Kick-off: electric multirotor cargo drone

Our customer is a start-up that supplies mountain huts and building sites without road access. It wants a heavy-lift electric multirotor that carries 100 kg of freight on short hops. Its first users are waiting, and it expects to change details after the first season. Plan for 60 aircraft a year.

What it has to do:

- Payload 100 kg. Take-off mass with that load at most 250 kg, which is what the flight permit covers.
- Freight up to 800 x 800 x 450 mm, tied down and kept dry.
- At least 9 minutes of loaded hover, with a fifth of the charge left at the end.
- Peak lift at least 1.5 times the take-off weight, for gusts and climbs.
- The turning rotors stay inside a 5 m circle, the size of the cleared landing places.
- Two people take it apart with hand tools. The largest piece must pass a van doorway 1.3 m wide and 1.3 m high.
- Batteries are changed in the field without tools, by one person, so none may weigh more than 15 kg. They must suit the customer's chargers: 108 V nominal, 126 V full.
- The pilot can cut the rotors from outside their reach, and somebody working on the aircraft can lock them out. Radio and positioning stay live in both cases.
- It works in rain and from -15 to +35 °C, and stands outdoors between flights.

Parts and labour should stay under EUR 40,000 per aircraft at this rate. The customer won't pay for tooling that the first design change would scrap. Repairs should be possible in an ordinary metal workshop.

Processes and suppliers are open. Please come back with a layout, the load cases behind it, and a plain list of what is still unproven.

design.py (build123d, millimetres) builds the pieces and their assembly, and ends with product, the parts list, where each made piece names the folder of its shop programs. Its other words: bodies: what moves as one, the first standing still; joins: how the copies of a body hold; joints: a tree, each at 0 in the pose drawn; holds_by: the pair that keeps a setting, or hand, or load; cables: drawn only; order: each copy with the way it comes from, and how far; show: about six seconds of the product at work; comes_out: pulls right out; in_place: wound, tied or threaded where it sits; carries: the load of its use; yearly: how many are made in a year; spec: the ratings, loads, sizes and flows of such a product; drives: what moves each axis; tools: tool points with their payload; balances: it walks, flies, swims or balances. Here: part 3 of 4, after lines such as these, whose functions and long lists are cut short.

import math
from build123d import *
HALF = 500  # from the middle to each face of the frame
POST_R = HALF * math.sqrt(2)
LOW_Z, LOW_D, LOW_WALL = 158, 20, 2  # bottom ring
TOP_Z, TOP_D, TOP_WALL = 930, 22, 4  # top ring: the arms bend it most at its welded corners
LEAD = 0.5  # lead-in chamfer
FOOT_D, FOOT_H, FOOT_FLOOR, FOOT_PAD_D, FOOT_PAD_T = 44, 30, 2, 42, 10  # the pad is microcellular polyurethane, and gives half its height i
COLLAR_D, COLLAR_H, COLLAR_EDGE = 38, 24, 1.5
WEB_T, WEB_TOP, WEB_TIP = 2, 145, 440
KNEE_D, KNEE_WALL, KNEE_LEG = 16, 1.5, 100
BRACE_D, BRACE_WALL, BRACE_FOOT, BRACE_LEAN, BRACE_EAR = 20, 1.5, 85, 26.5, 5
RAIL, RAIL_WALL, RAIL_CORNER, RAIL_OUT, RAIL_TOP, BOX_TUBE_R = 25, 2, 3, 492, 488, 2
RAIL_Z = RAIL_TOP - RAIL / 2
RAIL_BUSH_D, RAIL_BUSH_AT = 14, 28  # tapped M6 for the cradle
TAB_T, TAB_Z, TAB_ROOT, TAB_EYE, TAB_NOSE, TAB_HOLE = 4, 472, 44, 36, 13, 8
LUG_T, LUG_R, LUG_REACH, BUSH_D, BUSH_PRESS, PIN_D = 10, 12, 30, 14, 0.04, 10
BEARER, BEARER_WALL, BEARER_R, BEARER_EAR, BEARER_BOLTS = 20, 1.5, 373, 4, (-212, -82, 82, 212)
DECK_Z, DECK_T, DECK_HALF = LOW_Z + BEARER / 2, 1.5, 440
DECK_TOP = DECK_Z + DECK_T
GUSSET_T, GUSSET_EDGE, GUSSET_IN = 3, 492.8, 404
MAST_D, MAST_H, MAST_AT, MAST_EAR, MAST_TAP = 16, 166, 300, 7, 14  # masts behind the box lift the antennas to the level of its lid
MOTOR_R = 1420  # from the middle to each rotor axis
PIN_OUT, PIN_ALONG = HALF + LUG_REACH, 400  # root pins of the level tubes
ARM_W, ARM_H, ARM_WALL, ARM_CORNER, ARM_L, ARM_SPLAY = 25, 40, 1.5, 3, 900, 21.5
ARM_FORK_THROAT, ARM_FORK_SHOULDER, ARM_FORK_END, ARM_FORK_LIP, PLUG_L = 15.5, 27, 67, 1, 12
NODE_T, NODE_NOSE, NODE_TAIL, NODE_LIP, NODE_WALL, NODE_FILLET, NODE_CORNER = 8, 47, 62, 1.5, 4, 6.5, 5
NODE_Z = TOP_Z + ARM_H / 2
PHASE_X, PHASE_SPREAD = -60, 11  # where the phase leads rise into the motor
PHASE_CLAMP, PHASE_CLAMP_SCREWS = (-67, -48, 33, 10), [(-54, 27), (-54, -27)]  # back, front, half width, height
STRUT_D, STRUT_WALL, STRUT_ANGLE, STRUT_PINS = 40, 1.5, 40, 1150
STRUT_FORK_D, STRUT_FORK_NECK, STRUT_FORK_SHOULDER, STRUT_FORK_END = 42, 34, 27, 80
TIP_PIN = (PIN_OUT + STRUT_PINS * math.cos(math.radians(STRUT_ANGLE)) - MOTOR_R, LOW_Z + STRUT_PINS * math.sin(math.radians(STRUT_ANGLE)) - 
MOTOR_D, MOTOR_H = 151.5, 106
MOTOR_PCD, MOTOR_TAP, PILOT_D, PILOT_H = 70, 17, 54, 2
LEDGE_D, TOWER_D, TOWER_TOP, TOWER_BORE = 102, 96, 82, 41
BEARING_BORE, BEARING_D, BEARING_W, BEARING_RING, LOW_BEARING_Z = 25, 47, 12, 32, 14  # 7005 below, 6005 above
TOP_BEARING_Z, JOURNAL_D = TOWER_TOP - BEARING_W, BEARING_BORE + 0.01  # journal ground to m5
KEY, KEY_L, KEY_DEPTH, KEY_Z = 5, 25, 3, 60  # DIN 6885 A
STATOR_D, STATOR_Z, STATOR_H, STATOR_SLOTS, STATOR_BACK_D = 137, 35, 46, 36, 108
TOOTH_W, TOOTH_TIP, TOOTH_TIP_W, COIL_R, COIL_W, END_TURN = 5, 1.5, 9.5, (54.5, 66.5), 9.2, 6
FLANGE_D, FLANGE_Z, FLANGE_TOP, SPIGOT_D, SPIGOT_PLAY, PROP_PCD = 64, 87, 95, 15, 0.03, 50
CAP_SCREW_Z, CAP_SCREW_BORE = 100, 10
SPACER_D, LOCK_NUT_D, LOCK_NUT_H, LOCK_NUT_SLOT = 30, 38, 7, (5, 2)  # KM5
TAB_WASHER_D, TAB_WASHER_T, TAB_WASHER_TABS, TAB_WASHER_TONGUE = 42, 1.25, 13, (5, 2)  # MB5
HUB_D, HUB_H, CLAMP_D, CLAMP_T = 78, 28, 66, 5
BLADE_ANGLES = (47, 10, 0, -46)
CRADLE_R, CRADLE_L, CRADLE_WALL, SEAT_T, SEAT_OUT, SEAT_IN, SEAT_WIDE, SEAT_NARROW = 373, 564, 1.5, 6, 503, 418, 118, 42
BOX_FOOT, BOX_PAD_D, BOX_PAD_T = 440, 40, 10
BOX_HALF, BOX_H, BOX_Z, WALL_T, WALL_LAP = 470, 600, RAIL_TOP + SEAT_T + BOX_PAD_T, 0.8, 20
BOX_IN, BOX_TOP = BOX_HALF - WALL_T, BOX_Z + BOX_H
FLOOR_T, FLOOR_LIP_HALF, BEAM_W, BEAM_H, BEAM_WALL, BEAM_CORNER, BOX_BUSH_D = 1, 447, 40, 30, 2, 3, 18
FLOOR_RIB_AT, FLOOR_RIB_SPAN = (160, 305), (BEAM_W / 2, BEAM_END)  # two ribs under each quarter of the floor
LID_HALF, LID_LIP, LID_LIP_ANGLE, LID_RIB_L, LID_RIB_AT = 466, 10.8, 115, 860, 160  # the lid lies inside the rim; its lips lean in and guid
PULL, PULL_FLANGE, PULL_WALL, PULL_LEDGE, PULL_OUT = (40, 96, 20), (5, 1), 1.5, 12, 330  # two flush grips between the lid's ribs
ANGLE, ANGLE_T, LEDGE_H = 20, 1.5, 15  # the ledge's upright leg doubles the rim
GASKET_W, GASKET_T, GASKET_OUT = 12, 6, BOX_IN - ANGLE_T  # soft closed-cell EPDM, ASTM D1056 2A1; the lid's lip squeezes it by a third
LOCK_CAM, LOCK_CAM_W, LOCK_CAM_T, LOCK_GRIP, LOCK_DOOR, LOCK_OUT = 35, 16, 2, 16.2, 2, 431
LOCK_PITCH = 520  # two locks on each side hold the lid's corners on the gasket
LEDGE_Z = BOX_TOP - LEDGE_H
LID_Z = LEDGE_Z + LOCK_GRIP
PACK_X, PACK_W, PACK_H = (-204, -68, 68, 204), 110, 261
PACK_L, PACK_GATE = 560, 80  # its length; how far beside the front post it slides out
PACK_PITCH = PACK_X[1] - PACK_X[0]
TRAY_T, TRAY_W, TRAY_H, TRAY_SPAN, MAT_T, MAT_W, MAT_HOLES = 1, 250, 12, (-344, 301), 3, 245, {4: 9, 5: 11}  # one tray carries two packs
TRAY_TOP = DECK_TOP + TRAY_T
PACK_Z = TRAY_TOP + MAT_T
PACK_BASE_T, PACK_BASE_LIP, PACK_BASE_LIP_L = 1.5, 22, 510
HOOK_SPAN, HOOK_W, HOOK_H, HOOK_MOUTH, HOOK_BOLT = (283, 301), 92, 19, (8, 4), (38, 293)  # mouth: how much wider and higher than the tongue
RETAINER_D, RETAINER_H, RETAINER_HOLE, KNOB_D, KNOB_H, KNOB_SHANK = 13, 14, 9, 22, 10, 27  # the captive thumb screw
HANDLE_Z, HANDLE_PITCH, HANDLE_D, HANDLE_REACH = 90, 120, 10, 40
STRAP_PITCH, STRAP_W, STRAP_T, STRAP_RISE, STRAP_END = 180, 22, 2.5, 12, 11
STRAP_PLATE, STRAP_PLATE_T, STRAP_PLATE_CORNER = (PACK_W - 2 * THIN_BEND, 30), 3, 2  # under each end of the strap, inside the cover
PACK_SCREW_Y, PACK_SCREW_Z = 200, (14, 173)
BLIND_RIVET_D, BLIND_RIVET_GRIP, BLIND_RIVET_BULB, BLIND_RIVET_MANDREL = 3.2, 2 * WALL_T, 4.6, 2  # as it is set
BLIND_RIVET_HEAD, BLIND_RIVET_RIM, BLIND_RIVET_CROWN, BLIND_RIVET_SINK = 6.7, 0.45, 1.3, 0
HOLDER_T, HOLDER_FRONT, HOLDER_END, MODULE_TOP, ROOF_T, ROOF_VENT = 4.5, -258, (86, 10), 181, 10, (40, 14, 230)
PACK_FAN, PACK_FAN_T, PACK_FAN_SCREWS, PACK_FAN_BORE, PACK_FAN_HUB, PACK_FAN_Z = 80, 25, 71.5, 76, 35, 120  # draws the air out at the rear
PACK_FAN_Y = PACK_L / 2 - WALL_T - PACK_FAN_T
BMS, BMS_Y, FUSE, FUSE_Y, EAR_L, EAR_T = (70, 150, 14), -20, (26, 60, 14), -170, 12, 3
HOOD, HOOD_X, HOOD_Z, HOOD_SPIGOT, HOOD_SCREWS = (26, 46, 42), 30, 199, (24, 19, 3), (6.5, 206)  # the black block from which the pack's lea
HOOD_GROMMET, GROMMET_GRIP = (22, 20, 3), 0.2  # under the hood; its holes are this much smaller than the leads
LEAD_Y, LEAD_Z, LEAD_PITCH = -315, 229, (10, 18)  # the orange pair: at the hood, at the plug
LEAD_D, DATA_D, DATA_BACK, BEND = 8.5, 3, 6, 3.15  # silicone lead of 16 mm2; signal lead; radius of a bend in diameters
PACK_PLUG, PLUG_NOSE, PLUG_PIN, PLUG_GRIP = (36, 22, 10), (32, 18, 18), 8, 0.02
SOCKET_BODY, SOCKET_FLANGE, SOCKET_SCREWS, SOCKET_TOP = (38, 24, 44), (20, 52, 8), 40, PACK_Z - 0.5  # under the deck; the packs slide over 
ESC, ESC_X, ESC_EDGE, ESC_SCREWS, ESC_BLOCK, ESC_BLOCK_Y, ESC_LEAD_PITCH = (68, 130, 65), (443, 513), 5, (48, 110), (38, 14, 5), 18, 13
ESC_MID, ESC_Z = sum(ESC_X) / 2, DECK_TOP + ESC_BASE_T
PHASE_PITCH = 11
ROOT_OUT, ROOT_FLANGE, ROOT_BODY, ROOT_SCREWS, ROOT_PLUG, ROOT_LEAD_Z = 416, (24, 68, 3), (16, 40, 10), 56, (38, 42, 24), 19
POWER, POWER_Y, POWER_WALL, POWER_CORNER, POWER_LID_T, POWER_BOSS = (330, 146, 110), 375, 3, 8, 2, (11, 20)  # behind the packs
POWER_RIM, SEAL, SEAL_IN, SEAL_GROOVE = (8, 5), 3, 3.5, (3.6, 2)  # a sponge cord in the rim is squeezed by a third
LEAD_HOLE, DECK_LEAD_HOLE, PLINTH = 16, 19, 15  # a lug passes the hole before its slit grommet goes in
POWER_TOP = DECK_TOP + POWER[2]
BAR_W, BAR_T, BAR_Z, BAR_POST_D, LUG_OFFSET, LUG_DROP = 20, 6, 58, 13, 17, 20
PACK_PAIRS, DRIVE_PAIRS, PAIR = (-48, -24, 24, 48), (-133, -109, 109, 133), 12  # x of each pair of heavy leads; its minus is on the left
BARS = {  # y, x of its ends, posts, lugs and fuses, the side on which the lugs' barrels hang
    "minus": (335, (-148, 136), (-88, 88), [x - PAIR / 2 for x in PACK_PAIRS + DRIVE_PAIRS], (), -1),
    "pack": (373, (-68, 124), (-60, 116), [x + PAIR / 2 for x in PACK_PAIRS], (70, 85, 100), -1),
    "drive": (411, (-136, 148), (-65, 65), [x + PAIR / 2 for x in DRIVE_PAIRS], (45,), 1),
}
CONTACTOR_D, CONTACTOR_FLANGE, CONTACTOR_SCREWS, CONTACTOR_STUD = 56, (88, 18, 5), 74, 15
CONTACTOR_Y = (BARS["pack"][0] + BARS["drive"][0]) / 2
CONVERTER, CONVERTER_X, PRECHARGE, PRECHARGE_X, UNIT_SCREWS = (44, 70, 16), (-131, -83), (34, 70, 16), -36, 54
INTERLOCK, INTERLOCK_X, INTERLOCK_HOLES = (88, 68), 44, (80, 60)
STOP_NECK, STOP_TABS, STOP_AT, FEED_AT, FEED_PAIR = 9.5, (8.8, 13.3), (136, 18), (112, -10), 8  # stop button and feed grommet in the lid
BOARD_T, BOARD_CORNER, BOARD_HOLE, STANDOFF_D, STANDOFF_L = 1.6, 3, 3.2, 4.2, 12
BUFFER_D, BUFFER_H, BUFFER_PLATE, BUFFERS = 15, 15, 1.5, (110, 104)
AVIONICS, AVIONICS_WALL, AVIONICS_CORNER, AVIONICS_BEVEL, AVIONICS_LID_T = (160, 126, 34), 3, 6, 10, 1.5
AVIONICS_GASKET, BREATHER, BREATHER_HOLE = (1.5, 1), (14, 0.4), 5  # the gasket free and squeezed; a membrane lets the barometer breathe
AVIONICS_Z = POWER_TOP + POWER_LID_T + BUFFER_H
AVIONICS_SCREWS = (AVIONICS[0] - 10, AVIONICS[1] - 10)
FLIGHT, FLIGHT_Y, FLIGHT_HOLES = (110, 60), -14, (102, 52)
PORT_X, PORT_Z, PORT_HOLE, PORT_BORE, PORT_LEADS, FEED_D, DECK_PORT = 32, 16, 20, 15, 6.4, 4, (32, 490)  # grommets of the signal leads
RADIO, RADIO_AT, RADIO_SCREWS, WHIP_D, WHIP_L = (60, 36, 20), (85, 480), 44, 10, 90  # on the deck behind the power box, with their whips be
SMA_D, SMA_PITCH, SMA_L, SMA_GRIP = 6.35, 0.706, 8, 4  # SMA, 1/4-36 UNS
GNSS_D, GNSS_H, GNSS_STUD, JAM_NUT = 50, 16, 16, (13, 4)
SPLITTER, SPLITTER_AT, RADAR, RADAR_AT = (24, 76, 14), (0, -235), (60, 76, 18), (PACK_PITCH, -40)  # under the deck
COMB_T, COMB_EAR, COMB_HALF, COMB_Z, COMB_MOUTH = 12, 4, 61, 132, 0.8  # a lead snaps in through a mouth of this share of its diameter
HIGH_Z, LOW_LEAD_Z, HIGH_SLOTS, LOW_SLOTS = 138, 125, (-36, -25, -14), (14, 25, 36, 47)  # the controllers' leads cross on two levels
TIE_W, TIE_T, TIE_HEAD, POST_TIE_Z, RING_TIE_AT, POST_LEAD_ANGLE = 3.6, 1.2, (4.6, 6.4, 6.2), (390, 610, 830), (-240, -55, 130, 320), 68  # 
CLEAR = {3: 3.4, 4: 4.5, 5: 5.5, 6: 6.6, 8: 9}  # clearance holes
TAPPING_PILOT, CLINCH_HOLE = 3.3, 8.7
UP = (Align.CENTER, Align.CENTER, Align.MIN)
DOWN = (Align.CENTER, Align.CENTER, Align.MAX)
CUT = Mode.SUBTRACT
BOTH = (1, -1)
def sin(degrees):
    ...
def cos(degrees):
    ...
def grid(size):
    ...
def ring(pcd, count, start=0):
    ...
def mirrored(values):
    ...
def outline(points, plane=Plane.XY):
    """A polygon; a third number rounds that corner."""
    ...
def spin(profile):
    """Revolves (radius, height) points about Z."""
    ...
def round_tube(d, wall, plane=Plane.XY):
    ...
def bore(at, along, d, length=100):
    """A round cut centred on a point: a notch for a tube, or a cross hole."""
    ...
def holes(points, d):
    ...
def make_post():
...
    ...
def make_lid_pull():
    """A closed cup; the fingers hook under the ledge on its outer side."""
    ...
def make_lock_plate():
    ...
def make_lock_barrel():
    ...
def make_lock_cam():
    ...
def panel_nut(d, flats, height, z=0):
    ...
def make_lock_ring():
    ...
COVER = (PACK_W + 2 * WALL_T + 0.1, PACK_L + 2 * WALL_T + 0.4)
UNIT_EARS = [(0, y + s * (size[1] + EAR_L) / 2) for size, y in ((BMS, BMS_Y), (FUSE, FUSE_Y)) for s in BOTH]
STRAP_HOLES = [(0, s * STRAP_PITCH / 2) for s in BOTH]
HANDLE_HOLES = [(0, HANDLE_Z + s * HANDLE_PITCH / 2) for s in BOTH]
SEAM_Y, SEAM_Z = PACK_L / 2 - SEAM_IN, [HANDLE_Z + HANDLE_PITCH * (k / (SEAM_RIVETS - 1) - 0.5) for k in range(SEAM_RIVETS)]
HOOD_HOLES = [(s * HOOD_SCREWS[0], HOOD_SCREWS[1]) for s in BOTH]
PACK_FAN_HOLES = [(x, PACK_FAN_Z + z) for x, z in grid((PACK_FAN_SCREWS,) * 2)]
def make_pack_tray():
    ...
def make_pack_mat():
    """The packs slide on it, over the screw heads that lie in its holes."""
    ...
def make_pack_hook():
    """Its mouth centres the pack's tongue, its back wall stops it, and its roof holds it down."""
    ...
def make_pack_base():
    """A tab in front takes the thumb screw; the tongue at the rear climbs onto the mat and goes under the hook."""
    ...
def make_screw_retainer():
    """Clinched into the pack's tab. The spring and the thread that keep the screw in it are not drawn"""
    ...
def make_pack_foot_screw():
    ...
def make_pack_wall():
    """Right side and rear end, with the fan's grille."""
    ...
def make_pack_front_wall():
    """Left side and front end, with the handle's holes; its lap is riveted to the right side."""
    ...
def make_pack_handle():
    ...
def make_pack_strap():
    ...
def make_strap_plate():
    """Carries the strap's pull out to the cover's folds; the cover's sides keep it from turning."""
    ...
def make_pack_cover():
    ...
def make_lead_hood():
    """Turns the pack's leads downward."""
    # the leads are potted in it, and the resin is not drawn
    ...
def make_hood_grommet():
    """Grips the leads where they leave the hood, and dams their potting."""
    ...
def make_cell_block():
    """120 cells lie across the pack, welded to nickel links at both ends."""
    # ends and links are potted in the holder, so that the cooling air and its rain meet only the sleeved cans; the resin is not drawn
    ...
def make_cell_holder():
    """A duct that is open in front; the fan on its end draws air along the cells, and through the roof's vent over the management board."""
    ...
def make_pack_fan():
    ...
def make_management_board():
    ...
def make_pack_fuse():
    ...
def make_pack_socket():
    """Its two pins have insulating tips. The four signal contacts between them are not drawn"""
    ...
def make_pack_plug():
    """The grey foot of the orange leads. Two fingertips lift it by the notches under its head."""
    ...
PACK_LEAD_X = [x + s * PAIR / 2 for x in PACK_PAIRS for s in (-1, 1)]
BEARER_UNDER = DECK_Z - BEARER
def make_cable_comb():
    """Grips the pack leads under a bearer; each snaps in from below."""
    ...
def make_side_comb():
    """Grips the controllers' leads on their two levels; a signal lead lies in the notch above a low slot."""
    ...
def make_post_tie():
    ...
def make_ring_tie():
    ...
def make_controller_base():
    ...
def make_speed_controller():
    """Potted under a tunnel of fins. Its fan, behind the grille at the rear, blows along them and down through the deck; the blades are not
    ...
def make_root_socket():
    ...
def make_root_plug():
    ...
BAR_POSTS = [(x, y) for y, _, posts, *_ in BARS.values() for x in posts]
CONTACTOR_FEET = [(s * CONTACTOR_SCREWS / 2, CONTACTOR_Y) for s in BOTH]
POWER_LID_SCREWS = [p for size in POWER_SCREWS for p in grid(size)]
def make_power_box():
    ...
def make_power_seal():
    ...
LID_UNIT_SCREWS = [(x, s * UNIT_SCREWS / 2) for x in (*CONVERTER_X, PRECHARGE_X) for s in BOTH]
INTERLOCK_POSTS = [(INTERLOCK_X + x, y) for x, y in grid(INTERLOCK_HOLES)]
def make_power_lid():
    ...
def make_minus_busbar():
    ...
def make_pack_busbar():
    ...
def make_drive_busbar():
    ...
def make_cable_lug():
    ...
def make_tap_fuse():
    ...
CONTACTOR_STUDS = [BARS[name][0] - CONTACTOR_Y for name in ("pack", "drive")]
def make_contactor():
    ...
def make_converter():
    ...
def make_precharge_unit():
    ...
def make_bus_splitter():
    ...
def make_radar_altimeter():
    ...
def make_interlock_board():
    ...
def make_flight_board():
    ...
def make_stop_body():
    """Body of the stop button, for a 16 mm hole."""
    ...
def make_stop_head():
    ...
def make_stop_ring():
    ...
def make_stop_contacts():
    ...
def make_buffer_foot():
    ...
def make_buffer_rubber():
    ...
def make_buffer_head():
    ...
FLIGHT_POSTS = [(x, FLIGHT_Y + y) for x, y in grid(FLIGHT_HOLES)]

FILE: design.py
AVIONICS_PORTS = [((s * PORT_X, AVIONICS[1] / 2, PORT_Z), (0, 1, 0)) for s in BOTH] + [((AVIONICS[0] / 2, FEED_AT[1] - FEED_PAIR / 2, PORT_Z), (1, 0, 0))]


def avionics_pocket():
    x, y = [v / 2 - AVIONICS_WALL for v in AVIONICS[:2]]
    return symmetric([(x, y - AVIONICS_BEVEL, 6.5), (x - AVIONICS_BEVEL, y, 6.5), (AVIONICS_BEVEL - x, y, 6.5), (-x, y - AVIONICS_BEVEL, 6.5)])


def make_avionics_housing():
    with BuildPart() as housing:
        with BuildSketch():
            RectangleRounded(*AVIONICS[:2], AVIONICS_CORNER)
        extrude(amount=AVIONICS[2])
        extrude(outline(avionics_pocket(), Plane.XY.offset(AVIONICS_WALL)), AVIONICS[2], dir=(0, 0, 1), mode=CUT)
        holes(grid(BUFFERS), CLEAR[4])
        holes(FLIGHT_POSTS, STANDOFF_D)
        with Locations(*[(*p, AVIONICS[2]) for p in grid(AVIONICS_SCREWS)]):
            Cylinder(1.5, 8, align=DOWN, mode=CUT)
            Cylinder(1.25, 10, align=DOWN, mode=CUT)
        for at, along in AVIONICS_PORTS:
            bore(at, along, PORT_HOLE, 3 * AVIONICS_WALL)
    return housing.part


def make_avionics_lid():
    with BuildPart() as lid:
        with BuildSketch():
            RectangleRounded(*AVIONICS[:2], AVIONICS_CORNER)
        extrude(amount=AVIONICS_LID_T)
        holes(grid(AVIONICS_SCREWS), CLEAR[3])
        holes([(0, 0)], BREATHER_HOLE)
    return lid.part

def make_avionics_gasket():
    with BuildPart() as gasket:
        with BuildSketch():
            RectangleRounded(*AVIONICS[:2], AVIONICS_CORNER)
            add(outline(avionics_pocket()), mode=CUT)
        extrude(amount=AVIONICS_GASKET[0])
        holes(grid(AVIONICS_SCREWS), CLEAR[3])
    return gasket.part


def make_breather():
    with BuildPart() as breather:
        Cylinder(BREATHER[0] / 2, BREATHER[1], align=UP)
    return breather.part


def radio_unit():
    """A sealed case that two screws hold on the deck; its antenna socket points down."""
    with BuildPart() as unit:
        Box(*RADIO, align=UP)
        fillet(unit.edges().filter_by(Axis.Z), 4)
        chamfer(unit.edges().group_by(Axis.Z)[-1], 1.5)
        Cylinder(SMA_D / 2, SMA_L, align=DOWN)
        with Locations(*[(s * RADIO_SCREWS / 2, 0) for s in BOTH]):
            Cylinder(2, 10, align=UP, mode=CUT)
    return unit.part


def make_radio_modem():
    return radio_unit()


def make_stop_receiver():
    return radio_unit()


def make_radio_antenna():
    with BuildPart() as whip:
        spin([(SMA_D / 2, 0), (WHIP_D / 2, 0), (WHIP_D / 2, 25), (3.5, WHIP_L, 2.5), (0, WHIP_L), (0, SMA_GRIP), (SMA_D / 2, SMA_GRIP)])
    return whip.part


def make_positioning_antenna():
    with BuildPart() as antenna:
        spin([(0, -GNSS_STUD), (3.4, -GNSS_STUD), (4, 0.6 - GNSS_STUD), (4, 0), (GNSS_D / 2, 0, 1), (GNSS_D / 2, GNSS_H / 2), (GNSS_D / 2 - 4, GNSS_H, 5), (0, GNSS_H)])
    return antenna.part


def make_jam_nut():
    return panel_nut(8, *JAM_NUT)


def grommet(panel, hole, leads, d, cone=3):
    """It is pushed in from one side, and its cone catches behind the panel. Those that seal are slit, to go round leads that have their plugs on."""
    b, c = hole / 2, hole / 2 + 2
    with BuildPart() as part:
        spin([(0, 2), (c, 2, 0.8), (c, 0), (b, 0), (b, -panel), (b + 0.7, -panel), (b - cone / 3, -panel - cone), (0, -panel - cone)])
        holes(leads, d)
    return part.part


def make_panel_grommet():
    return grommet(DECK_T, PORT_HOLE, [(0, 0)], PORT_BORE)


def make_housing_grommet():
    return grommet(AVIONICS_WALL, PORT_HOLE, grid((PORT_LEADS,) * 2), DATA_D)


def make_feed_grommet():
    return grommet(AVIONICS_WALL, PORT_HOLE, [(0, 0)], FEED_D)


def make_lid_grommet():
    return grommet(POWER_LID_T, PORT_HOLE, [(0, s * FEED_PAIR / 2) for s in BOTH], FEED_D)


def make_lead_grommet():
    return grommet(POWER_WALL, LEAD_HOLE, [(0, 0)], LEAD_D, DECK_T - 0.1)


# ---------------------------------------------------------------- standard fasteners
SCREW_HEADS = {  # diameter, height, key
    "ISO4762": {4: (7, 4, 3), 5: (8.5, 5, 4), 6: (10, 6, 5), 8: (13, 8, 6)},
    "ISO7380": {3: (5.7, 1.65, 2), 4: (7.6, 2.2, 2.5), 5: (9.5, 2.75, 3), 6: (10.5, 3.3, 4)},
    "TAPPING": {4.2: (8, 3.4, 2.5)},
}
NUTS = {4: (7, 3.2, 5), 5: (8, 4.7, 6.2), 8: (13, 6.8, 9.2)}  # across flats, height of the hexagon, whole height


def screw(name):
    kind, size = name.split()
    d, length = map(float, size.lstrip("M").split("x"))
    head, height, key = SCREW_HEADS[kind][d]
    crown = [(head / 2, 0.9 * height), (0.45 * head, height)] if kind == "ISO4762" else [(head / 2, 0.2 * height), (0.4 * head, 0.65 * height), (0.25 * head, height)]
    point = (0.4, 0.8 * d) if kind == "TAPPING" else (0.38 * d, 0.12 * d)
    with BuildPart() as part:
        spin([(0, -length), (point[0], -length), (d / 2, point[1] - length), (d / 2, 0), (head / 2, 0), *crown, (0, height)])
        with BuildSketch(Plane.XY.offset(height)):
            RegularPolygon(key / 2, 6, major_radius=False)
        extrude(amount=-0.55 * height, mode=CUT)
    return part.part


def nyloc(d):
    flats, hexagon, height = NUTS[d]
    with BuildPart() as nut:
        add(panel_nut(d, flats, hexagon))
        spin([(d / 2, hexagon), (0.47 * flats, hexagon), (0.4 * flats, height), (d / 2, height)])
    return nut.part


def make_clinch_nut():
    with BuildPart() as nut:
        spin([(3, -0.9), (CLINCH_HOLE / 2, -0.9), (CLINCH_HOLE / 2, 0), (5.5, 0), (5.5, 4), (3, 4)])
    return nut.part


def make_blind_rivet_body():
    bore, back = BLIND_RIVET_MANDREL / 2, -BLIND_RIVET_GRIP
    with BuildPart() as body:
        with BuildSketch(Plane.XZ):
            with BuildLine():
                Polyline((BLIND_RIVET_HEAD / 2, BLIND_RIVET_RIM), (BLIND_RIVET_HEAD / 2, 0), (BLIND_RIVET_D / 2, -BLIND_RIVET_SINK), (BLIND_RIVET_D / 2, back))
                Spline((BLIND_RIVET_D / 2, back), (BLIND_RIVET_BULB / 2, back - 0.4 * BLIND_RIVET_D), (0.54 * BLIND_RIVET_D, back - BLIND_RIVET_D), tangents=((1, 0), (-0.2, -1)))  # swollen by the mandrel
                Polyline((0.54 * BLIND_RIVET_D, back - BLIND_RIVET_D), (bore, back - BLIND_RIVET_D), (bore, BLIND_RIVET_CROWN))
                ThreePointArc((bore, BLIND_RIVET_CROWN), (0.32 * BLIND_RIVET_HEAD, BLIND_RIVET_RIM + 0.72 * (BLIND_RIVET_CROWN - BLIND_RIVET_RIM)), (BLIND_RIVET_HEAD / 2, BLIND_RIVET_RIM))
            make_face()
        revolve(axis=Axis.Z)
    return body.part


def make_blind_rivet_mandrel():
    top, tail = 0.3 * BLIND_RIVET_CROWN, -BLIND_RIVET_GRIP - BLIND_RIVET_D
    with BuildPart() as mandrel:
        with Locations((0, 0, (top + tail) / 2)):
            Cylinder(BLIND_RIVET_MANDREL / 2, top - tail)  # broken off inside the head
        with Locations((0, 0, tail - 0.2 * BLIND_RIVET_D)):
            Cylinder(0.46 * BLIND_RIVET_D, 0.4 * BLIND_RIVET_D)
        fillet(mandrel.edges().group_by(Axis.Z)[0], 0.25 * BLIND_RIVET_D)
    return mandrel.part


def make_board_standoff():
    with BuildPart() as standoff:
        extrude(round_tube(STANDOFF_D, STANDOFF_D / 2 - 1.5), STANDOFF_L)
    return standoff.part


def washer(name):
    hole, d, t = WASHERS[name]
    with BuildPart() as part:
        extrude(round_tube(d, (d - hole) / 2), t)
    return part.part


WASHERS = {"Small lock washer": (6.5, 10.8, 1.8), "Large lock washer": (8.7, 13.5, 2.5), "Fork washer": (8.4, 16, 3)}
SMALL_WASHER, LARGE_WASHER, FORK_WASHER = [WASHERS[name][2] for name in ("Small lock washer", "Large lock washer", "Fork washer")]
# a machine screw that has neither a nylon nut nor a lock washer is set with threadlocker
SCREWS = {
    "Deck bolt": "ISO7380 M5x30", "Tray bolt": "ISO7380 M5x35", "Deck screw": "ISO7380 M5x12", "Cradle screw": "ISO7380 M6x20", "Box screw": "ISO4762 M8x35",
    "Motor screw": "ISO4762 M8x25", "Cap screw": "ISO4762 M5x12", "Propeller screw": "ISO4762 M6x55", "Handle screw": "ISO7380 M5x12",
    "Fan screw": "ISO7380 M4x35", "Hood screw": "TAPPING 4.2x13", "Clamp screw": "ISO7380 M4x16", "Strap screw": "ISO7380 M4x16",
    "Pack screw": "ISO7380 M4x10", "Controller screw": "ISO7380 M4x12", "Root screw": "ISO7380 M4x12", "Unit screw": "ISO7380 M4x10",
    "Lug screw": "ISO7380 M6x10", "Power box screw": "TAPPING 4.2x16", "Board screw": "ISO7380 M3x6", "Avionics screw": "ISO7380 M3x8",
}

# ---------------------------------------------------------------- places
OVER = Rot(180, 0, 0)
ON_EDGE = Rot(90, 0, 0)
CORNERS = [Rot(0, 0, 90 * k) for k in range(4)]  # x points to a post
POSTS = [c * Pos(POST_R, 0, 0) for c in CORNERS]
SIDES = [Rot(0, 0, 90 * k - 45) for k in range(4)]  # x points along an arm: front right, rear right, rear left, front left
FACES = [s * Pos(HALF, 0, 0) for s in SIDES]
HALVES = [f * Rot(0, 0, a) for f in FACES for a in (0, 180)]  # y points from the middle of a face to a post
LENGTHWISE = Rot(0, 0, 90)
KNEES = [h * Pos(0, HALF, LOW_Z - KNEE_LEG) * Rot(45, 0, 0) for h in HALVES]
BRACES = [h * Pos(0, BRACE_FOOT, LOW_Z) * Rot(-BRACE_LEAN, 0, 0) for h in HALVES]
TOP_LUGS = [f * Pos(0, 0, TOP_Z) * Rot(a, 0, 0) * Pos(0, PIN_ALONG, 0) for f in FACES for a in (0, 180)]
LUGS = TOP_LUGS + [f * Pos(0, 0, LOW_Z) for f in FACES]
MAST_RINGS = [(FACES[k] * Pos(0, 0, TOP_Z), s) for k, s in ((1, 1), (2, -1))]  # the two rear tubes of the top ring, and the way to the rear post
MASTS = [tube * Pos(0, -s * MAST_AT, 0) for tube, s in MAST_RINGS]
ARMS = [lug * Pos(LUG_REACH, 0, 0) * Rot(0, 0, -ARM_SPLAY) for lug in TOP_LUGS]
NODES = [s * Pos(MOTOR_R, 0, NODE_Z) for s in SIDES]
PINS = [p * Rot(-90, 0, 0) for p in [lug * Pos(LUG_REACH, 0, 0) for lug in LUGS] + [n * Pos(TIP_PIN[0], 0, TIP_PIN[1]) for n in NODES]]
STRUTS = [s * Pos(PIN_OUT, 0, LOW_Z) * Rot(0, 90 - STRUT_ANGLE, 0) * Rot(0, 0, 180) for s in SIDES]  # x points to its upper side
STRUT_FORKS = [s * end for s in STRUTS for end in (Pos(), Pos(0, 0, STRUT_PINS) * OVER)]
MOTORS = [n * Pos(0, 0, NODE_T) for n in NODES]
ROTORS = [m * Rot(0, 0, angle - 90 * k + 45) for k, (m, angle) in enumerate(zip(MOTORS, BLADE_ANGLES))]
YOKE_PIN_PLACES = [r * Location(Plane(place, z_dir=inward)) * Pos(0, 0, LEAD) for r in ROTORS for place, inward in PIN_HOLES]
BOX = SIDES[0]
FLOOR_RIBS = [side * Pos(0, s * turn * y, BOX_Z + BEAM_H) * OVER for s in BOTH for side, turn in zip(SIDES[::2], BOTH) for y in FLOOR_RIB_AT]
LOCKS = [s * Pos(LOCK_OUT, y, LID_Z) for s in SIDES for y in mirrored([LOCK_PITCH / 2])]
PACKS = [Pos(x, 0, PACK_Z) for x in PACK_X]
SOCKETS = [Pos(x + HOOD_X, LEAD_Y, SOCKET_TOP) for x in PACK_X]
TRAYS = [Pos(s * PACK_PITCH, 0, DECK_TOP) for s in (-1, 1)]
REARWARD = Rot(-90, 0, 0)  # z points to the rear
PACK_SCREWS = [p * Location(Plane((s * x, y, z), z_dir=(s, 0, 0))) for p in PACKS for z,
               x in zip(PACK_SCREW_Z, (PACK_W / 2, COVER[0] / 2)) for s in BOTH for y in mirrored([PACK_SCREW_Y])]
PACK_RIVETS = [p * Location(Plane((PACK_W / 2, -SEAM_Y, z), z_dir=(1, 0, 0))) for p in PACKS for z in SEAM_Z]
ESCS = [Pos(s * ESC_X[outer], 0, ESC_Z) for s, outer in ((1, 1), (1, 0), (-1, 0), (-1, 1))]  # in the order of the rotors
ROOTS = [s * Pos(ROOT_OUT, 0, DECK_TOP) for s in SIDES]
POWER_LID = Pos(0, POWER_Y, POWER_TOP)
LID_FACE = POWER_LID * Pos(0, 0, POWER_LID_T)
BAR_TOP = DECK_TOP + BAR_Z + BAR_T
CABLE_LUGS = [Pos(x, y, BAR_TOP) * Rot(0, 0, 90 * side) for y, _, _, lugs, _, side in BARS.values() for x in lugs]
TAP_FUSES = [Pos(x, y, BAR_TOP) for y, *_, fuses, _ in BARS.values() for x in fuses]
INTERLOCK_PLACE = LID_FACE * Pos(INTERLOCK_X, 0, -STANDOFF_L) * OVER
HOUSING = Pos(0, POWER_Y, AVIONICS_Z)
AVIONICS_LID = HOUSING * Pos(0, 0, AVIONICS[2] + AVIONICS_GASKET[1])
PORTS = [HOUSING * Location(Plane(place, z_dir=along)) for place, along in AVIONICS_PORTS]
FLIGHT_PLACE = HOUSING * Pos(0, FLIGHT_Y, STANDOFF_L)
PLAIN_DECK_BOLTS = [p for p in DECK_BOLTS if p not in POWER_BOLTS + SIDE_BOLTS]
OUTER_TRAY_BOLTS = [p for p in TRAY_BOLTS if abs(p[0]) == PACK_X[3]]
# x points to a comb's low slots
SIDE_COMBS = [Pos(x, y, BEARER_UNDER) * Rot(0, 0, math.copysign(90, y)) for x, y in SIDE_BOLTS]
SIDE_COMBS += [Pos(x, y, BEARER_UNDER) * Rot(0, 0, 180 * (x * y > 0)) for x, y in OUTER_TRAY_BOLTS]


def spots(points, z, then=Pos(), on=Pos()):
    return [on * Pos(x, y, z) * then for x, y in points]


def per_pack_spots(points, z, then=Pos()):
    return spots(per_pack(points), PACK_Z + z, then)


def on_end(points, y, on, then=REARWARD):
    """Places on a pack's end, by x and height."""
    return [on * Pos(x, y, z) * then for x, z in points]


DECK_NUTS = spots(PLAIN_DECK_BOLTS + POWER_BOLTS, BEARER_UNDER) + spots(SIDE_BOLTS + TRAY_BOLTS, BEARER_UNDER - COMB_EAR)
DECK_NUTS += spots(POWER_FEET + HOOK_BOLTS, DECK_Z) + spots(DECK_SCREWS, DECK_Z - GUSSET_T)
HOUSING_NUTS = spots(grid(BUFFERS), AVIONICS_WALL, on=HOUSING)
SMALL_NUTS = spots(ROOT_FIXINGS, DECK_Z, OVER) + spots(grid(BUFFERS), 0, OVER, POWER_LID) + HOUSING_NUTS
SMALL_NUTS += per_pack_spots(STRAP_HOLES, PACK_H - WALL_T - STRAP_PLATE_T, OVER)
UNIT_SEATS = spots(SPLITTER_SCREWS, DECK_TOP) + spots(RADIO_FIXINGS, DECK_Z, OVER) + spots(RADAR_SCREWS + SOCKET_FIXINGS, TRAY_TOP) + spots(LID_UNIT_SCREWS, 0, on=LID_FACE)
POWER_BOX_SEATS = spots(CONTACTOR_FEET, DECK_TOP + PLINTH + CONTACTOR_FLANGE[2]) + spots(BAR_POSTS, BAR_TOP) + spots(POWER_LID_SCREWS, 0, on=LID_FACE)
# the faces that lock washers lie on
PROPELLER_SEATS = [p for r in ROTORS for p in spots(ring(PROP_PCD, 6), MOTOR_H + HUB_H + CLAMP_T, on=r)]
CRADLE_SEATS = [s * Pos(RAIL_OUT, y, RAIL_TOP + SEAT_T) for s in SIDES for y in mirrored([RAIL_BUSH_AT])]
LUG_SEATS = [lug * Pos(0, 0, 2) for lug in CABLE_LUGS + TAP_FUSES]
MOTOR_SEATS = [p for n in NODES for p in spots(ring(MOTOR_PCD, 4, 45), 0, OVER, n)]
BOX_SEATS = [s * Pos(BOX_FOOT, 0, RAIL_TOP) * OVER for s in SIDES]

if __name__ == "__main__":
    def copies(piece, places):
        return [place * piece for place in places]

    def each(places, then):
        return [place * then for place in places]

    def screws(name, places, raised=0):
        return copies(screw(SCREWS[name]), each(places, Pos(0, 0, raised)))

    inner_ring, outer_ring = make_bearing_inner_ring(), make_bearing_outer_ring()
    assembly = Compound(children=[
        *copies(make_post(), POSTS),  # Post
        *copies(make_post_collar(), each(POSTS, Pos(0, 0, LOW_Z - COLLAR_H / 2))),  # Post collar
        *copies(make_foot(), each(POSTS, Pos(0, 0, FOOT_PAD_T))),  # Foot
        *copies(make_foot_pad(), POSTS),  # Foot pad
        *copies(make_foot_stay(), CORNERS),  # Foot stay
        *copies(make_foot_web(), each(CORNERS, ON_EDGE * Pos(0, 0, -WEB_T / 2))),  # Foot web
        *copies(make_knee_brace(), KNEES),  # Knee brace
        *copies(make_v_brace(), BRACES),  # V brace
        *copies(make_bottom_ring_tube(), each(FACES, Pos(0, 0, LOW_Z) * LENGTHWISE)),  # Bottom ring tube
        *copies(make_top_ring_tube(), each(FACES, Pos(0, 0, TOP_Z) * LENGTHWISE)),  # Top ring tube
        *copies(make_cargo_rail(), each(SIDES, Pos(RAIL_OUT, 0, RAIL_Z) * LENGTHWISE)),  # Cargo rail
        *copies(make_rail_bush(), [s * Pos(RAIL_OUT, y, RAIL_TOP - RAIL) for s in SIDES for y in mirrored([RAIL_BUSH_AT])]),  # Rail bush
        *copies(make_lashing_tab(), each(POSTS, Pos(0, 0, TAB_Z) * ON_EDGE * Pos(0, 0, -TAB_T / 2))),  # Lashing tab
        *copies(make_top_sleeve(), each(TOP_LUGS, Rot(-90, 0, 0))),  # Top sleeve
        *copies(make_bottom_sleeve(), each(FACES, Pos(0, 0, LOW_Z) * ON_EDGE)),  # Bottom sleeve
        *copies(make_frame_lug(), each(LUGS, ON_EDGE * Pos(0, 0, -LUG_T / 2))),  # Frame lug
        *copies(make_lug_bush(), PINS),  # Lug bush
        *copies(make_deck_bearer(), each(CORNERS, Pos(BEARER_R, 0, LOW_Z) * LENGTHWISE)),  # Deck bearer
        *copies(make_pack_bearer(), spots(TRAY_HOLES, LOW_Z)),  # Pack bearer
        *copies(make_deck_tab(), [s * Pos(0, 0, DECK_Z - GUSSET_T / 2) * Rot(a, 0, 0) * Pos(0, 0, -GUSSET_T / 2) for s in SIDES for a in (0, 180)]),  # Deck tab
        *copies(make_corner_gusset(), each(CORNERS, Pos(0, 0, DECK_Z - GUSSET_T))),  # Corner gusset
        *copies(make_antenna_mast(), MASTS),  # Antenna mast
        *copies(make_positioning_antenna(), each(MASTS, Pos(0, 0, MAST_H + JAM_NUT[1]))),  # Positioning antenna
        *copies(make_jam_nut(), each(MASTS, Pos(0, 0, MAST_H))),  # Jam nut
        Pos(0, 0, DECK_Z) * make_deck(),  # Deck-1
        *screws("Deck bolt", spots(PLAIN_DECK_BOLTS, DECK_TOP) + spots(HOOK_BOLTS, TRAY_TOP + HOOK_H)),  # Deck bolt
        *screws("Deck screw", spots(DECK_SCREWS, DECK_TOP) + spots(POWER_FEET, DECK_TOP + POWER_WALL)),  # Deck screw
        *screws("Tray bolt", spots(TRAY_BOLTS, TRAY_TOP) + spots(POWER_BOLTS, DECK_TOP + POWER_WALL) + spots(SIDE_BOLTS, DECK_TOP)),  # Tray bolt
        *copies(make_bearer_sleeve(), spots(DECK_BOLTS + TRAY_BOLTS, BEARER_UNDER)),  # Bearer sleeve
        *copies(nyloc(5), each(DECK_NUTS, OVER)),  # Deck nut
        *copies(make_arm_fork(), ARMS),  # Arm fork
        *copies(make_arm_tube(), [arm * Pos(ARM_FORK_END, 0, 0) * Rot(180 * j, 0, 0) for j, arm in enumerate(ARMS)]),  # Arm tube
        *copies(make_tip_node(), NODES),  # Tip node
        *copies(make_tip_lug(), each(NODES, ON_EDGE * Pos(0, 0, -LUG_T / 2))),  # Tip lug
        *copies(make_phase_clamp(), NODES),  # Phase clamp
        *screws("Clamp screw", [p for n in NODES for p in spots(PHASE_CLAMP_SCREWS, -PHASE_CLAMP[3], OVER, n)]),  # Clamp screw
        *copies(make_strut(), each(STRUTS, Pos(0, 0, STRUT_FORK_END))),  # Strut
        *copies(make_strut_fork(), STRUT_FORKS),  # Strut fork
        *copies(make_window_liner(), STRUT_FORKS),  # Window liner
        *copies(make_fitted_bolt(), each(PINS, Pos(0, 0, -12.5))),  # Fitted bolt
        *copies(washer("Fork washer"), each(PINS, Pos(0, 0, -12.5) * OVER)),  # Fork washer
        *copies(nyloc(8), each(PINS, Pos(0, 0, -12.5 - FORK_WASHER) * OVER)),  # Fork nut
        *copies(make_motor_base(), MOTORS),  # Motor base
        *screws("Motor screw", MOTOR_SEATS, LARGE_WASHER),  # Motor screw
        *copies(make_stator_key(), each(MOTORS, Pos(TOWER_D / 2 - KEY_DEPTH, 0, KEY_Z) * Rot(0, 90, 0))),  # Stator key
        *copies(make_stator_core(), each(MOTORS, Pos(0, 0, STATOR_Z))),  # Stator core
        *copies(make_stator_winding(), each(MOTORS, Pos(0, 0, STATOR_Z))),  # Stator winding
        *copies(outer_ring, each(MOTORS, Pos(0, 0, LOW_BEARING_Z))),  # Thrust bearing outer
        *copies(inner_ring, each(ROTORS, Pos(0, 0, LOW_BEARING_Z))),  # Thrust bearing inner
        *copies(outer_ring, each(MOTORS, Pos(0, 0, TOP_BEARING_Z))),  # Top bearing outer
        *copies(inner_ring, each(ROTORS, Pos(0, 0, TOP_BEARING_Z))),  # Top bearing inner
        *copies(make_bearing_spacer(), each(ROTORS, Pos(0, 0, LOW_BEARING_Z + BEARING_W))),  # Bearing spacer
        *copies(make_motor_shaft(), ROTORS),  # Motor shaft
        *copies(make_tab_washer(), each(ROTORS, Pos(0, 0, LOW_BEARING_Z - TAB_WASHER_T))),  # Tab washer
        *copies(make_lock_nut(), each(ROTORS, Pos(0, 0, LOW_BEARING_Z - TAB_WASHER_T - LOCK_NUT_H))),  # Shaft nut
        *copies(make_bell_cap(), ROTORS),  # Bell cap
        *screws("Cap screw", [p for r in ROTORS for p in spots(ring(PROP_PCD, 3, 30), CAP_SCREW_Z, on=r)]),  # Cap screw
        *copies(make_rotor_yoke(), ROTORS),  # Rotor yoke
        *copies(make_yoke_pin(), YOKE_PIN_PLACES),  # Yoke pin
        *copies(make_magnet_ring(), each(ROTORS, Pos(0, 0, STATOR_Z))),  # Magnet ring
        *copies(make_propeller_ccw(), each(ROTORS[::2], Pos(0, 0, MOTOR_H))),  # Propeller CCW
        *copies(make_propeller_cw(), each(ROTORS[1::2], Pos(0, 0, MOTOR_H))),  # Propeller CW
        *copies(make_clamp_plate(), each(ROTORS, Pos(0, 0, MOTOR_H + HUB_H))),  # Clamp plate
        *screws("Propeller screw", PROPELLER_SEATS, SMALL_WASHER),  # Propeller screw
        *copies(washer("Small lock washer"), PROPELLER_SEATS + CRADLE_SEATS + LUG_SEATS),  # Small lock washer
        *copies(washer("Large lock washer"), MOTOR_SEATS + BOX_SEATS),  # Large lock washer
        *copies(make_cradle_beam(), each(CORNERS, Pos(CRADLE_R, 0, RAIL_Z) * LENGTHWISE)),  # Cradle beam
        *copies(make_cradle_seat(), each(SIDES, Pos(0, 0, RAIL_TOP))),  # Cradle seat
        *screws("Cradle screw", CRADLE_SEATS, SMALL_WASHER),  # Cradle screw
        *copies(make_box_pad(), each(SIDES, Pos(BOX_FOOT, 0, RAIL_TOP + SEAT_T))),  # Box pad
        *screws("Box screw", BOX_SEATS, LARGE_WASHER),  # Box screw
        *copies(make_box_wall(), each(SIDES, Location(Plane((BOX_HALF, 0, BOX_Z + BOX_H / 2), x_dir=(0, 1, 0), z_dir=(-1, 0, 0))))),  # Box wall
        BOX * Pos(0, 0, BOX_Z + BEAM_H + FLOOR_T) * OVER * make_box_floor(),  # Box floor-1
        BOX * Pos(0, 0, BOX_Z + BEAM_H / 2) * make_long_beam(),  # Long beam-1
        *copies(make_short_beam(), each(SIDES[1::2], Pos(0, 0, BOX_Z + BEAM_H / 2))),  # Short beam
        *copies(make_box_bush(), each(SIDES, Pos(BOX_FOOT, 0, BOX_Z))),  # Box bush
        *copies(make_floor_rib(), FLOOR_RIBS),  # Floor rib
        *copies(make_lashing_eye(), each(SIDES, Pos(BOX_FOOT, 0, BOX_Z + BEAM_H + FLOOR_T))),  # Lashing eye
        *copies(make_lid_ledge(), each(SIDES, Pos(BOX_IN, 0, LEDGE_Z) * LENGTHWISE)),  # Lid ledge
        *copies(make_lid_gasket(), each(SIDES, Pos(GASKET_OUT, 0, LEDGE_Z + ANGLE_T) * LENGTHWISE)),  # Lid gasket
        BOX * Pos(0, 0, LID_Z) * OVER * make_box_lid(),  # Box lid-1
        *copies(make_lid_rib(), each(SIDES[::2], Pos(0, LID_RIB_AT, LID_Z - WALL_T) * OVER)),  # Lid rib
        *copies(make_lid_pull(), each(SIDES[::2], Pos(PULL_OUT, 0, LID_Z))),  # Lid pull
        *copies(make_lock_plate(), each(LOCKS, Pos(0, 0, -LOCK_DOOR))),  # Lock plate
        *copies(make_lock_barrel(), LOCKS),  # Lock barrel
        *copies(make_lock_cam(), each(LOCKS, Rot(0, 0, 90))),  # Lock cam
        *copies(make_lock_ring(), LOCKS),  # Lock ring
        *copies(make_pack_tray(), TRAYS),  # Pack tray
        *copies(make_pack_mat(), each(TRAYS, Pos(0, 0, TRAY_T))),  # Pack mat
        *copies(make_pack_hook(), each(PACKS, Pos(0, 0, -MAT_T))),  # Pack hook
        *copies(make_clinch_nut(), spots(FOOT_SCREWS, DECK_Z, OVER)),  # Clinch nut

        *copies(make_screw_retainer(), spots(FOOT_SCREWS, PACK_Z + PACK_BASE_T)),  # Screw retainer
        *copies(make_pack_foot_screw(), spots(FOOT_SCREWS, PACK_Z + PACK_BASE_T + RETAINER_H)),  # Pack foot screw
        *copies(make_pack_base(), PACKS),  # Pack base
        *copies(make_pack_wall(), PACKS),  # Pack wall
        *copies(make_pack_front_wall(), each(PACKS, Rot(0, 0, 180))),  # Pack front wall
        *copies(make_blind_rivet_body(), PACK_RIVETS),  # Rivet body
        *copies(make_blind_rivet_mandrel(), PACK_RIVETS),  # Rivet mandrel
        *copies(make_pack_handle(), each(PACKS, Pos(0, -PACK_L / 2, HANDLE_Z) * ON_EDGE)),  # Pack handle
        *screws("Handle screw", [q for p in PACKS for q in on_end(HANDLE_HOLES, WALL_T - PACK_L / 2, p)]),  # Handle screw
        *copies(make_pack_cover(), each(PACKS, Pos(0, 0, PACK_H) * Rot(0, 180, 0))),  # Pack cover
        *copies(make_pack_strap(), each(PACKS, Pos(0, 0, PACK_H))),  # Pack strap
        *copies(make_strap_plate(), per_pack_spots(STRAP_HOLES, PACK_H - WALL_T, OVER)),  # Strap plate
        *screws("Strap screw", per_pack_spots(STRAP_HOLES, PACK_H + STRAP_T)),  # Strap screw
        *copies(make_lead_hood(), each(PACKS, Pos(HOOD_X, 0, 0))),  # Lead hood
        *copies(make_hood_grommet(), each(PACKS, Pos(HOOD_X, LEAD_Y, HOOD_Z - HOOD_GROMMET[2]))),  # Hood grommet
        *screws("Hood screw", [q for p in PACKS for q in on_end(HOOD_HOLES, WALL_T - COVER[1] / 2, p * Pos(HOOD_X, 0, 0))]),  # Hood screw
        *copies(make_cell_holder(), PACKS),  # Cell holder
        *copies(make_cell_block(), PACKS),  # Cell block
        *copies(make_pack_fan(), each(PACKS, Pos(0, PACK_FAN_Y + PACK_FAN_T, PACK_FAN_Z) * ON_EDGE)),  # Pack fan
        *screws("Fan screw", [q for p in PACKS for q in on_end(PACK_FAN_HOLES, PACK_L / 2, p)]),  # Fan screw
        *copies(make_management_board(), each(PACKS, Pos(0, BMS_Y, MODULE_TOP))),  # Management board
        *copies(make_pack_fuse(), each(PACKS, Pos(0, FUSE_Y, MODULE_TOP))),  # Pack fuse
        *screws("Pack screw", PACK_SCREWS + per_pack_spots(UNIT_EARS, MODULE_TOP + EAR_T)),  # Pack screw
        *copies(make_pack_socket(), SOCKETS),  # Pack socket
        *copies(make_pack_plug(), SOCKETS),  # Pack plug
        *copies(make_cable_comb(), spots(TRAY_HOLES, BEARER_UNDER)),  # Cable comb
        *copies(make_side_comb(), SIDE_COMBS),  # Side comb
        *copies(make_post_tie(), [POSTS[1] * Pos(0, 0, z) for z in POST_TIE_Z]),  # Post tie
        *copies(make_ring_tie(), [tube * Pos(0, s * y, 0) * ON_EDGE * LENGTHWISE for tube, s in MAST_RINGS for y in RING_TIE_AT]),  # Ring tie
        *copies(make_controller_base(), spots([(s * ESC_MID, 0) for s in BOTH], DECK_TOP)),  # Controller base
        *copies(make_speed_controller(), ESCS),  # Speed controller
        *screws("Controller screw", spots(ESC_FIXINGS, DECK_Z, OVER)),  # Controller screw
        *copies(make_root_socket(), ROOTS),  # Root socket
        *copies(make_root_plug(), ROOTS),  # Root plug
        *screws("Root screw", spots(ROOT_FIXINGS, DECK_TOP + ROOT_FLANGE[2])),  # Root screw
        *copies(nyloc(4), SMALL_NUTS),  # Small nut
        Pos(*SPLITTER_AT, DECK_Z) * make_bus_splitter(),  # Bus splitter-1
        Pos(*RADAR_AT, DECK_Z) * make_radar_altimeter(),  # Radar altimeter-1
        Pos(0, POWER_Y, DECK_TOP) * make_power_box(),  # Power box-1
        Pos(0, CONTACTOR_Y, DECK_TOP + PLINTH) * make_contactor(),  # Contactor-1
        Pos(0, BARS["minus"][0], DECK_TOP + BAR_Z) * make_minus_busbar(),  # Minus busbar-1
        Pos(0, BARS["pack"][0], DECK_TOP + BAR_Z) * make_pack_busbar(),  # Pack busbar-1
        Pos(0, BARS["drive"][0], DECK_TOP + BAR_Z) * make_drive_busbar(),  # Drive busbar-1
        *copies(nyloc(8), spots([(0, CONTACTOR_Y + y) for y in CONTACTOR_STUDS], BAR_TOP)),  # Terminal nut
        *copies(make_cable_lug(), CABLE_LUGS),  # Cable lug
        *copies(make_tap_fuse(), TAP_FUSES),  # Tap fuse
        *copies(make_lead_grommet(), spots(LUG_BARRELS, DECK_TOP + POWER_WALL)),  # Lead grommet
        *screws("Lug screw", LUG_SEATS, SMALL_WASHER),  # Lug screw
        POWER_LID * Pos(0, 0, -SEAL_GROOVE[1]) * make_power_seal(),  # Power seal-1
        POWER_LID * make_power_lid(),  # Power lid-1
        *screws("Power box screw", POWER_BOX_SEATS),  # Power box screw
        *copies(make_converter(), spots([(x, 0) for x in CONVERTER_X], 0, on=POWER_LID)),  # Converter
        POWER_LID * Pos(PRECHARGE_X, 0, 0) * make_precharge_unit(),  # Precharge unit-1
        *screws("Unit screw", UNIT_SEATS),  # Unit screw
        *copies(make_board_standoff(), spots(INTERLOCK_POSTS, 0, OVER, LID_FACE) + spots(FLIGHT_POSTS, 0, on=HOUSING)),  # Board standoff
        INTERLOCK_PLACE * make_interlock_board(),  # Interlock board-1
        FLIGHT_PLACE * make_flight_board(),  # Flight board-1
        *screws("Board screw", spots(grid(INTERLOCK_HOLES), BOARD_T, on=INTERLOCK_PLACE) + spots(grid(FLIGHT_HOLES), BOARD_T, on=FLIGHT_PLACE)),  # Board screw
        LID_FACE * Pos(*STOP_AT) * make_stop_body(),  # Stop body-1
        LID_FACE * Pos(*STOP_AT) * make_stop_head(),  # Stop head-1
        LID_FACE * Pos(*STOP_AT) * make_stop_ring(),  # Stop ring-1
        LID_FACE * Pos(*STOP_AT) * make_stop_contacts(),  # Stop contacts-1
        *copies(make_buffer_foot(), spots(grid(BUFFERS), 0, on=LID_FACE)),  # Buffer foot
        *copies(make_buffer_rubber(), spots(grid(BUFFERS), 0, on=LID_FACE)),  # Buffer rubber
        *copies(make_buffer_head(), spots(grid(BUFFERS), 0, on=LID_FACE)),  # Buffer head
        HOUSING * make_avionics_housing(),  # Avionics housing-1
        HOUSING * Pos(0, 0, AVIONICS[2]) * make_avionics_gasket(),  # Avionics gasket-1
        AVIONICS_LID * make_avionics_lid(),  # Avionics lid-1
        AVIONICS_LID * Pos(0, 0, AVIONICS_LID_T) * make_breather(),  # Breather-1
        *screws("Avionics screw", spots(grid(AVIONICS_SCREWS), AVIONICS_LID_T, on=AVIONICS_LID)),  # Avionics screw
        Pos(*RADIO_SPOTS[0], DECK_TOP) * make_stop_receiver(),  # Stop receiver-1
        Pos(*RADIO_SPOTS[1], DECK_TOP) * make_radio_modem(),  # Radio modem-1
        *copies(make_radio_antenna(), spots(RADIO_SPOTS, DECK_TOP - SMA_L + SMA_GRIP, OVER)),  # Radio antenna
        *copies(make_housing_grommet(), PORTS[:2]),  # Housing grommet
        PORTS[2] * make_feed_grommet(),  # Feed grommet-1
        LID_FACE * Pos(*FEED_AT) * make_lid_grommet(),  # Lid grommet-1
        *copies(make_panel_grommet(), spots(DECK_PORTS, DECK_TOP)),  # Panel grommet
    ])


# ---------------------------------------------------------------- cables
#   pack the plus runs through its fuse and the minus through its management board to the orange pair and its plug; from the socket in the deck a pair goes on to the pack
#   and minus busbars; the contactor joins the pack busbar to the drive busbar. All heavy leads are 16 mm2 silicone, good for 180 C.
#   The management board reports the pack's current and voltage on the CAN bus and feeds its fan with 12 V; hover warms the cells (7 milliohm, 23 A each) by 25 K.
# Rotors 1 to 4: controller 1 to 4 (150 A, 300 A peak; it feeds its own fan) takes a pair from the drive and minus busbars and a signal lead from the flight board (J2 to
#   J5), and feeds three phases through the root connector and the strut to the winding. There is no brake or encoder: the controller brakes, and finds the angle from the
#   currents. The contacts of the root plug can be released, so that a motor comes off with its leads.
# 12 V rail: two converters, each behind a 4 A fuse on the pack busbar, are joined by diodes on the interlock board (J1, J2). Separate fuses feed the flight board (J3 to
#   J1, 2 A), the stop receiver (J7, 0.5 A), and the precharge unit (J6) with the contactor's coil (J5, 1 A). The precharge unit has a 4 A fuse on either busbar.
# Stopping: the stop receiver's relay (J7), worked from the pilot's own stop transmitter, and the stop button (J4), which locks the drives out for work on the deck, are in
#   series with coil and precharge; either cuts all four drives and leaves the avionics live. Nothing else opens the contactor, which holds itself by its auxiliary contact.
# 3.3 V rail, 0.3 A, and 5 V rail, 1 A: two converters on the flight board. The first feeds only its processor and sensors; the second feeds, each through a resettable
#   fuse, the CAN bus to packs and radar (J6, 0.5 A), the two antennas with their compasses (J7, J8, 0.5 A) and the radio (J9, 0.75 A).
# The thin leads in the power box are long enough for its lid to be lifted 100 mm and their plugs pulled. Those plugs, the keyed and latched plugs at the boards, the ring
#   terminals under two lug screws and the sealant on the screws that pass a lid are not drawn
FLIGHT_PLUGS = {"J2": 42, "J3": 31, "J7": 20, "J6": 8, "J9": -8, "J8": -20, "J5": -42, "J4": -31}  # along the rear edge
FLIGHT_SIDE_PLUG = FEED_AT[1] - FEED_PAIR / 2 - FLIGHT_Y  # J1 on the right edge
INTERLOCK_PLUGS = {"J1": (22, 34), "J2": (4, 34), "J6": (-14, 34), "J3": (44, 17), "J7": (44, 2), "J4": (44, -14), "J5": (-44, 15)}
PLUG_AXIS, PLUG_DEPTH = PORT_Z - STANDOFF_L, 5  # a lead ends this deep in a JST XA socket


def at(place, *point):
    return (place * Pos(*point)).position


def way(place, *direction):
    return tuple(round(v, 4) for v in (at(place, *direction) - place.position).normalized())


def cable(d, finish, *corners, bend=None):
    """Straight runs, joined by bends of a little over three diameters."""
    p = [Vector(c) for c in corners]
    runs = [(b - a).normalized() for a, b in zip(p, p[1:])]
    through = [(p[0], runs[0])]
    for corner, a, b in [turn for turn in zip(p[1:], runs, runs[1:]) if turn[1] != turn[2]]:
        half, r = a.get_angle(b) / 2, bend or BEND * d
        reach = r * sin(half) / cos(half)
        through += [(corner - a * reach, a), (corner + (b - a).normalized() * r * (1 / cos(half) - 1), (a + b).normalized()), (corner + b * reach, b)]
    through.append((p[-1], runs[-1]))
    kept = [t for t, following in zip(through, through[1:]) if (following[0] - t[0]).length > 1] + through[-1:]
    return {"d": d, "finish": finish + " rubber", "through": [["frame", [round(v, 2) for v in q], [round(v, 3) for v in w]] for q, w in kept]}


def dip(a, b, z, *between):
    """Corners of a lead that leaves a upright, runs level at z, and meets b upright."""
    return [a, (*tuple(a)[:2], z), *[(*p, z) for p in between], (*tuple(b)[:2], z), b]


COMB_ROW, COMB_COLUMN, COMB_PAST = BEARER_BOLTS[2], PACK_X[3], BEARER_R - 21  # the side combs' bolts; where a lead has left the first comb


def esc_lead(k, dx, end):
    return ESCS[k].position + (dx, end * ESC_BLOCK_Y, -ESC_BLOCK[2])


def feeder(k, i):
    """One phase from a controller through two combs to its root socket: the front rotors' run low, the rear rotors' high and round the foot stay."""
    s, front = BOTH[k > 1], k in (0, 3)
    contacts = sorted([at(ROOTS[k], 0, j * PHASE_PITCH, -ROOT_BODY[2]) for j in (-1, 0, 1)], key=lambda p: abs(p.X), reverse=not front)
    slot, z = (LOW_SLOTS[i], LOW_LEAD_Z) if front else (HIGH_SLOTS[i], HIGH_Z)
    y, x = -COMB_ROW - slot, COMB_COLUMN + abs(slot)
    if front:
        plan = [(416 + 6 * i, y), (x, y), (x, -184 + 2 * i)]
    else:
        plan = [(401 + 2 * i, y), (COMB_PAST - 12 - 7 * i, y), (x, 116 - 3 * i), (x, 180 + 3 * i)]
    start, end = esc_lead(k, s * (i - 1) * ESC_LEAD_PITCH, -1), contacts[i]
    return cable(LEAD_D, "black", start, (start.X, start.Y, z), *[(s * x, y, z) for x, y in plan], (end.X, end.Y, min(z, COMB_Z - 3)), end)


def phase_lead(k, j):
    """One phase from the root plug through the strut and the clamp to the winding."""
    side, strut = SIDES[k], STRUTS[k]
    upper, across, tip = (-4.5, j * 5, -57) if j else (4.5, 0, -66)
    bend = STRUT_PINS - (TIP_PIN[0] - tip - upper * sin(STRUT_ANGLE)) / cos(STRUT_ANGLE)
    return cable(LEAD_D, "black", at(ROOTS[k], ROOT_PLUG[0] - ROOT_FLANGE[0] / 2, j * PHASE_PITCH, ROOT_LEAD_Z), at(ROOTS[k], 48, j * PHASE_PITCH, ROOT_LEAD_Z),
                 at(side, 522, across, 206 if j else 214), at(strut, upper, -across, 70), at(strut, upper, -across, bend), at(NODES[k], tip, across, -46),
                 at(NODES[k], PHASE_X, j * PHASE_SPREAD, -16), at(MOTORS[k], PHASE_X, j * PHASE_SPREAD, STATOR_Z - END_TURN - 0.5))


def barrel(x):
    """Where the heavy lead at this x enters its lug, and its colour."""
    name, (y, *_, side) = next((name, bar) for name, bar in BARS.items() if x in bar[3])
    return Vector(x, y + side * LUG_OFFSET, BAR_TOP - LUG_DROP), "black" if name == "minus" else "red"


def pack_leads(i):
    pack, foot, top = PACKS[i], SOCKETS[i].position.X, MODULE_TOP + BMS[2]
    plug, back, inside = SOCKET_TOP + PACK_PLUG[2], LEAD_Y + SOCKET_BODY[1] / 2, -235
    leads = []
    for s, x in zip((-1, 1), PACK_LEAD_X[2 * i:]):
        (end, colour), high, low, later = barrel(x), foot + s * LEAD_PITCH[0] / 2, foot + s * LEAD_PITCH[1] / 2, 3 * s * math.copysign(1, foot)
        source = at(pack, 27, -80, top) if s < 0 else at(pack, 5, -182, top)
        hood = [(high, LEAD_Y, PACK_Z + LEAD_Z), (high, LEAD_Y, plug + 40), (low, LEAD_Y, plug + 10), (low, LEAD_Y, plug)]
        level = PACK_Z + LEAD_Z + PAIR * (s < 0)  # the minus crosses over the plus
        rise = [(source.X, source.Y, level), (high, inside, level), (high, inside - 33, PACK_Z + LEAD_Z)]
        leads += [cable(LEAD_D, "#f08a1c", source, *rise, *hood),
                  cable(LEAD_D, colour, (low, back, COMB_Z), (low, later - 270, COMB_Z), (x, later - 180, COMB_Z), (end.X, end.Y, COMB_Z), end)]
    data, row = PACK_Z + LEAD_Z - DATA_BACK, -225 - 25 * (i in (1, 2))
    return leads + [
        cable(LEAD_D, "black", *dip(at(pack, 20, 110, MODULE_TOP), at(pack, 20, 40, top), PACK_Z + top + 28)),
        cable(LEAD_D, "red", *dip(at(pack, -26, -205, MODULE_TOP), at(pack, -5, -150, top), PACK_Z + top + 28)),
        cable(4, "white", *dip(at(pack, -20, 85, MODULE_TOP), at(pack, -20, 40, top), PACK_Z + top + 15)),  # cell taps and thermistors
        cable(DATA_D, "grey", *dip(at(pack, 0, 40, top), at(pack, 0, PACK_FAN_Y + PACK_FAN_T / 2, PACK_FAN_Z + PACK_FAN / 2), PACK_Z + top + 15)),
        cable(DATA_D, "black", *dip(at(pack, 15, -90, top), (foot, LEAD_Y + DATA_BACK, plug), data, (foot, -150)), bend=BEND * LEAD_D - DATA_BACK),
        cable(DATA_D, "blue", (foot, back, 150), (foot, -280, 150), (foot, row, 159), (math.copysign(SPLITTER[0] / 2, foot), row, 161)),
    ]
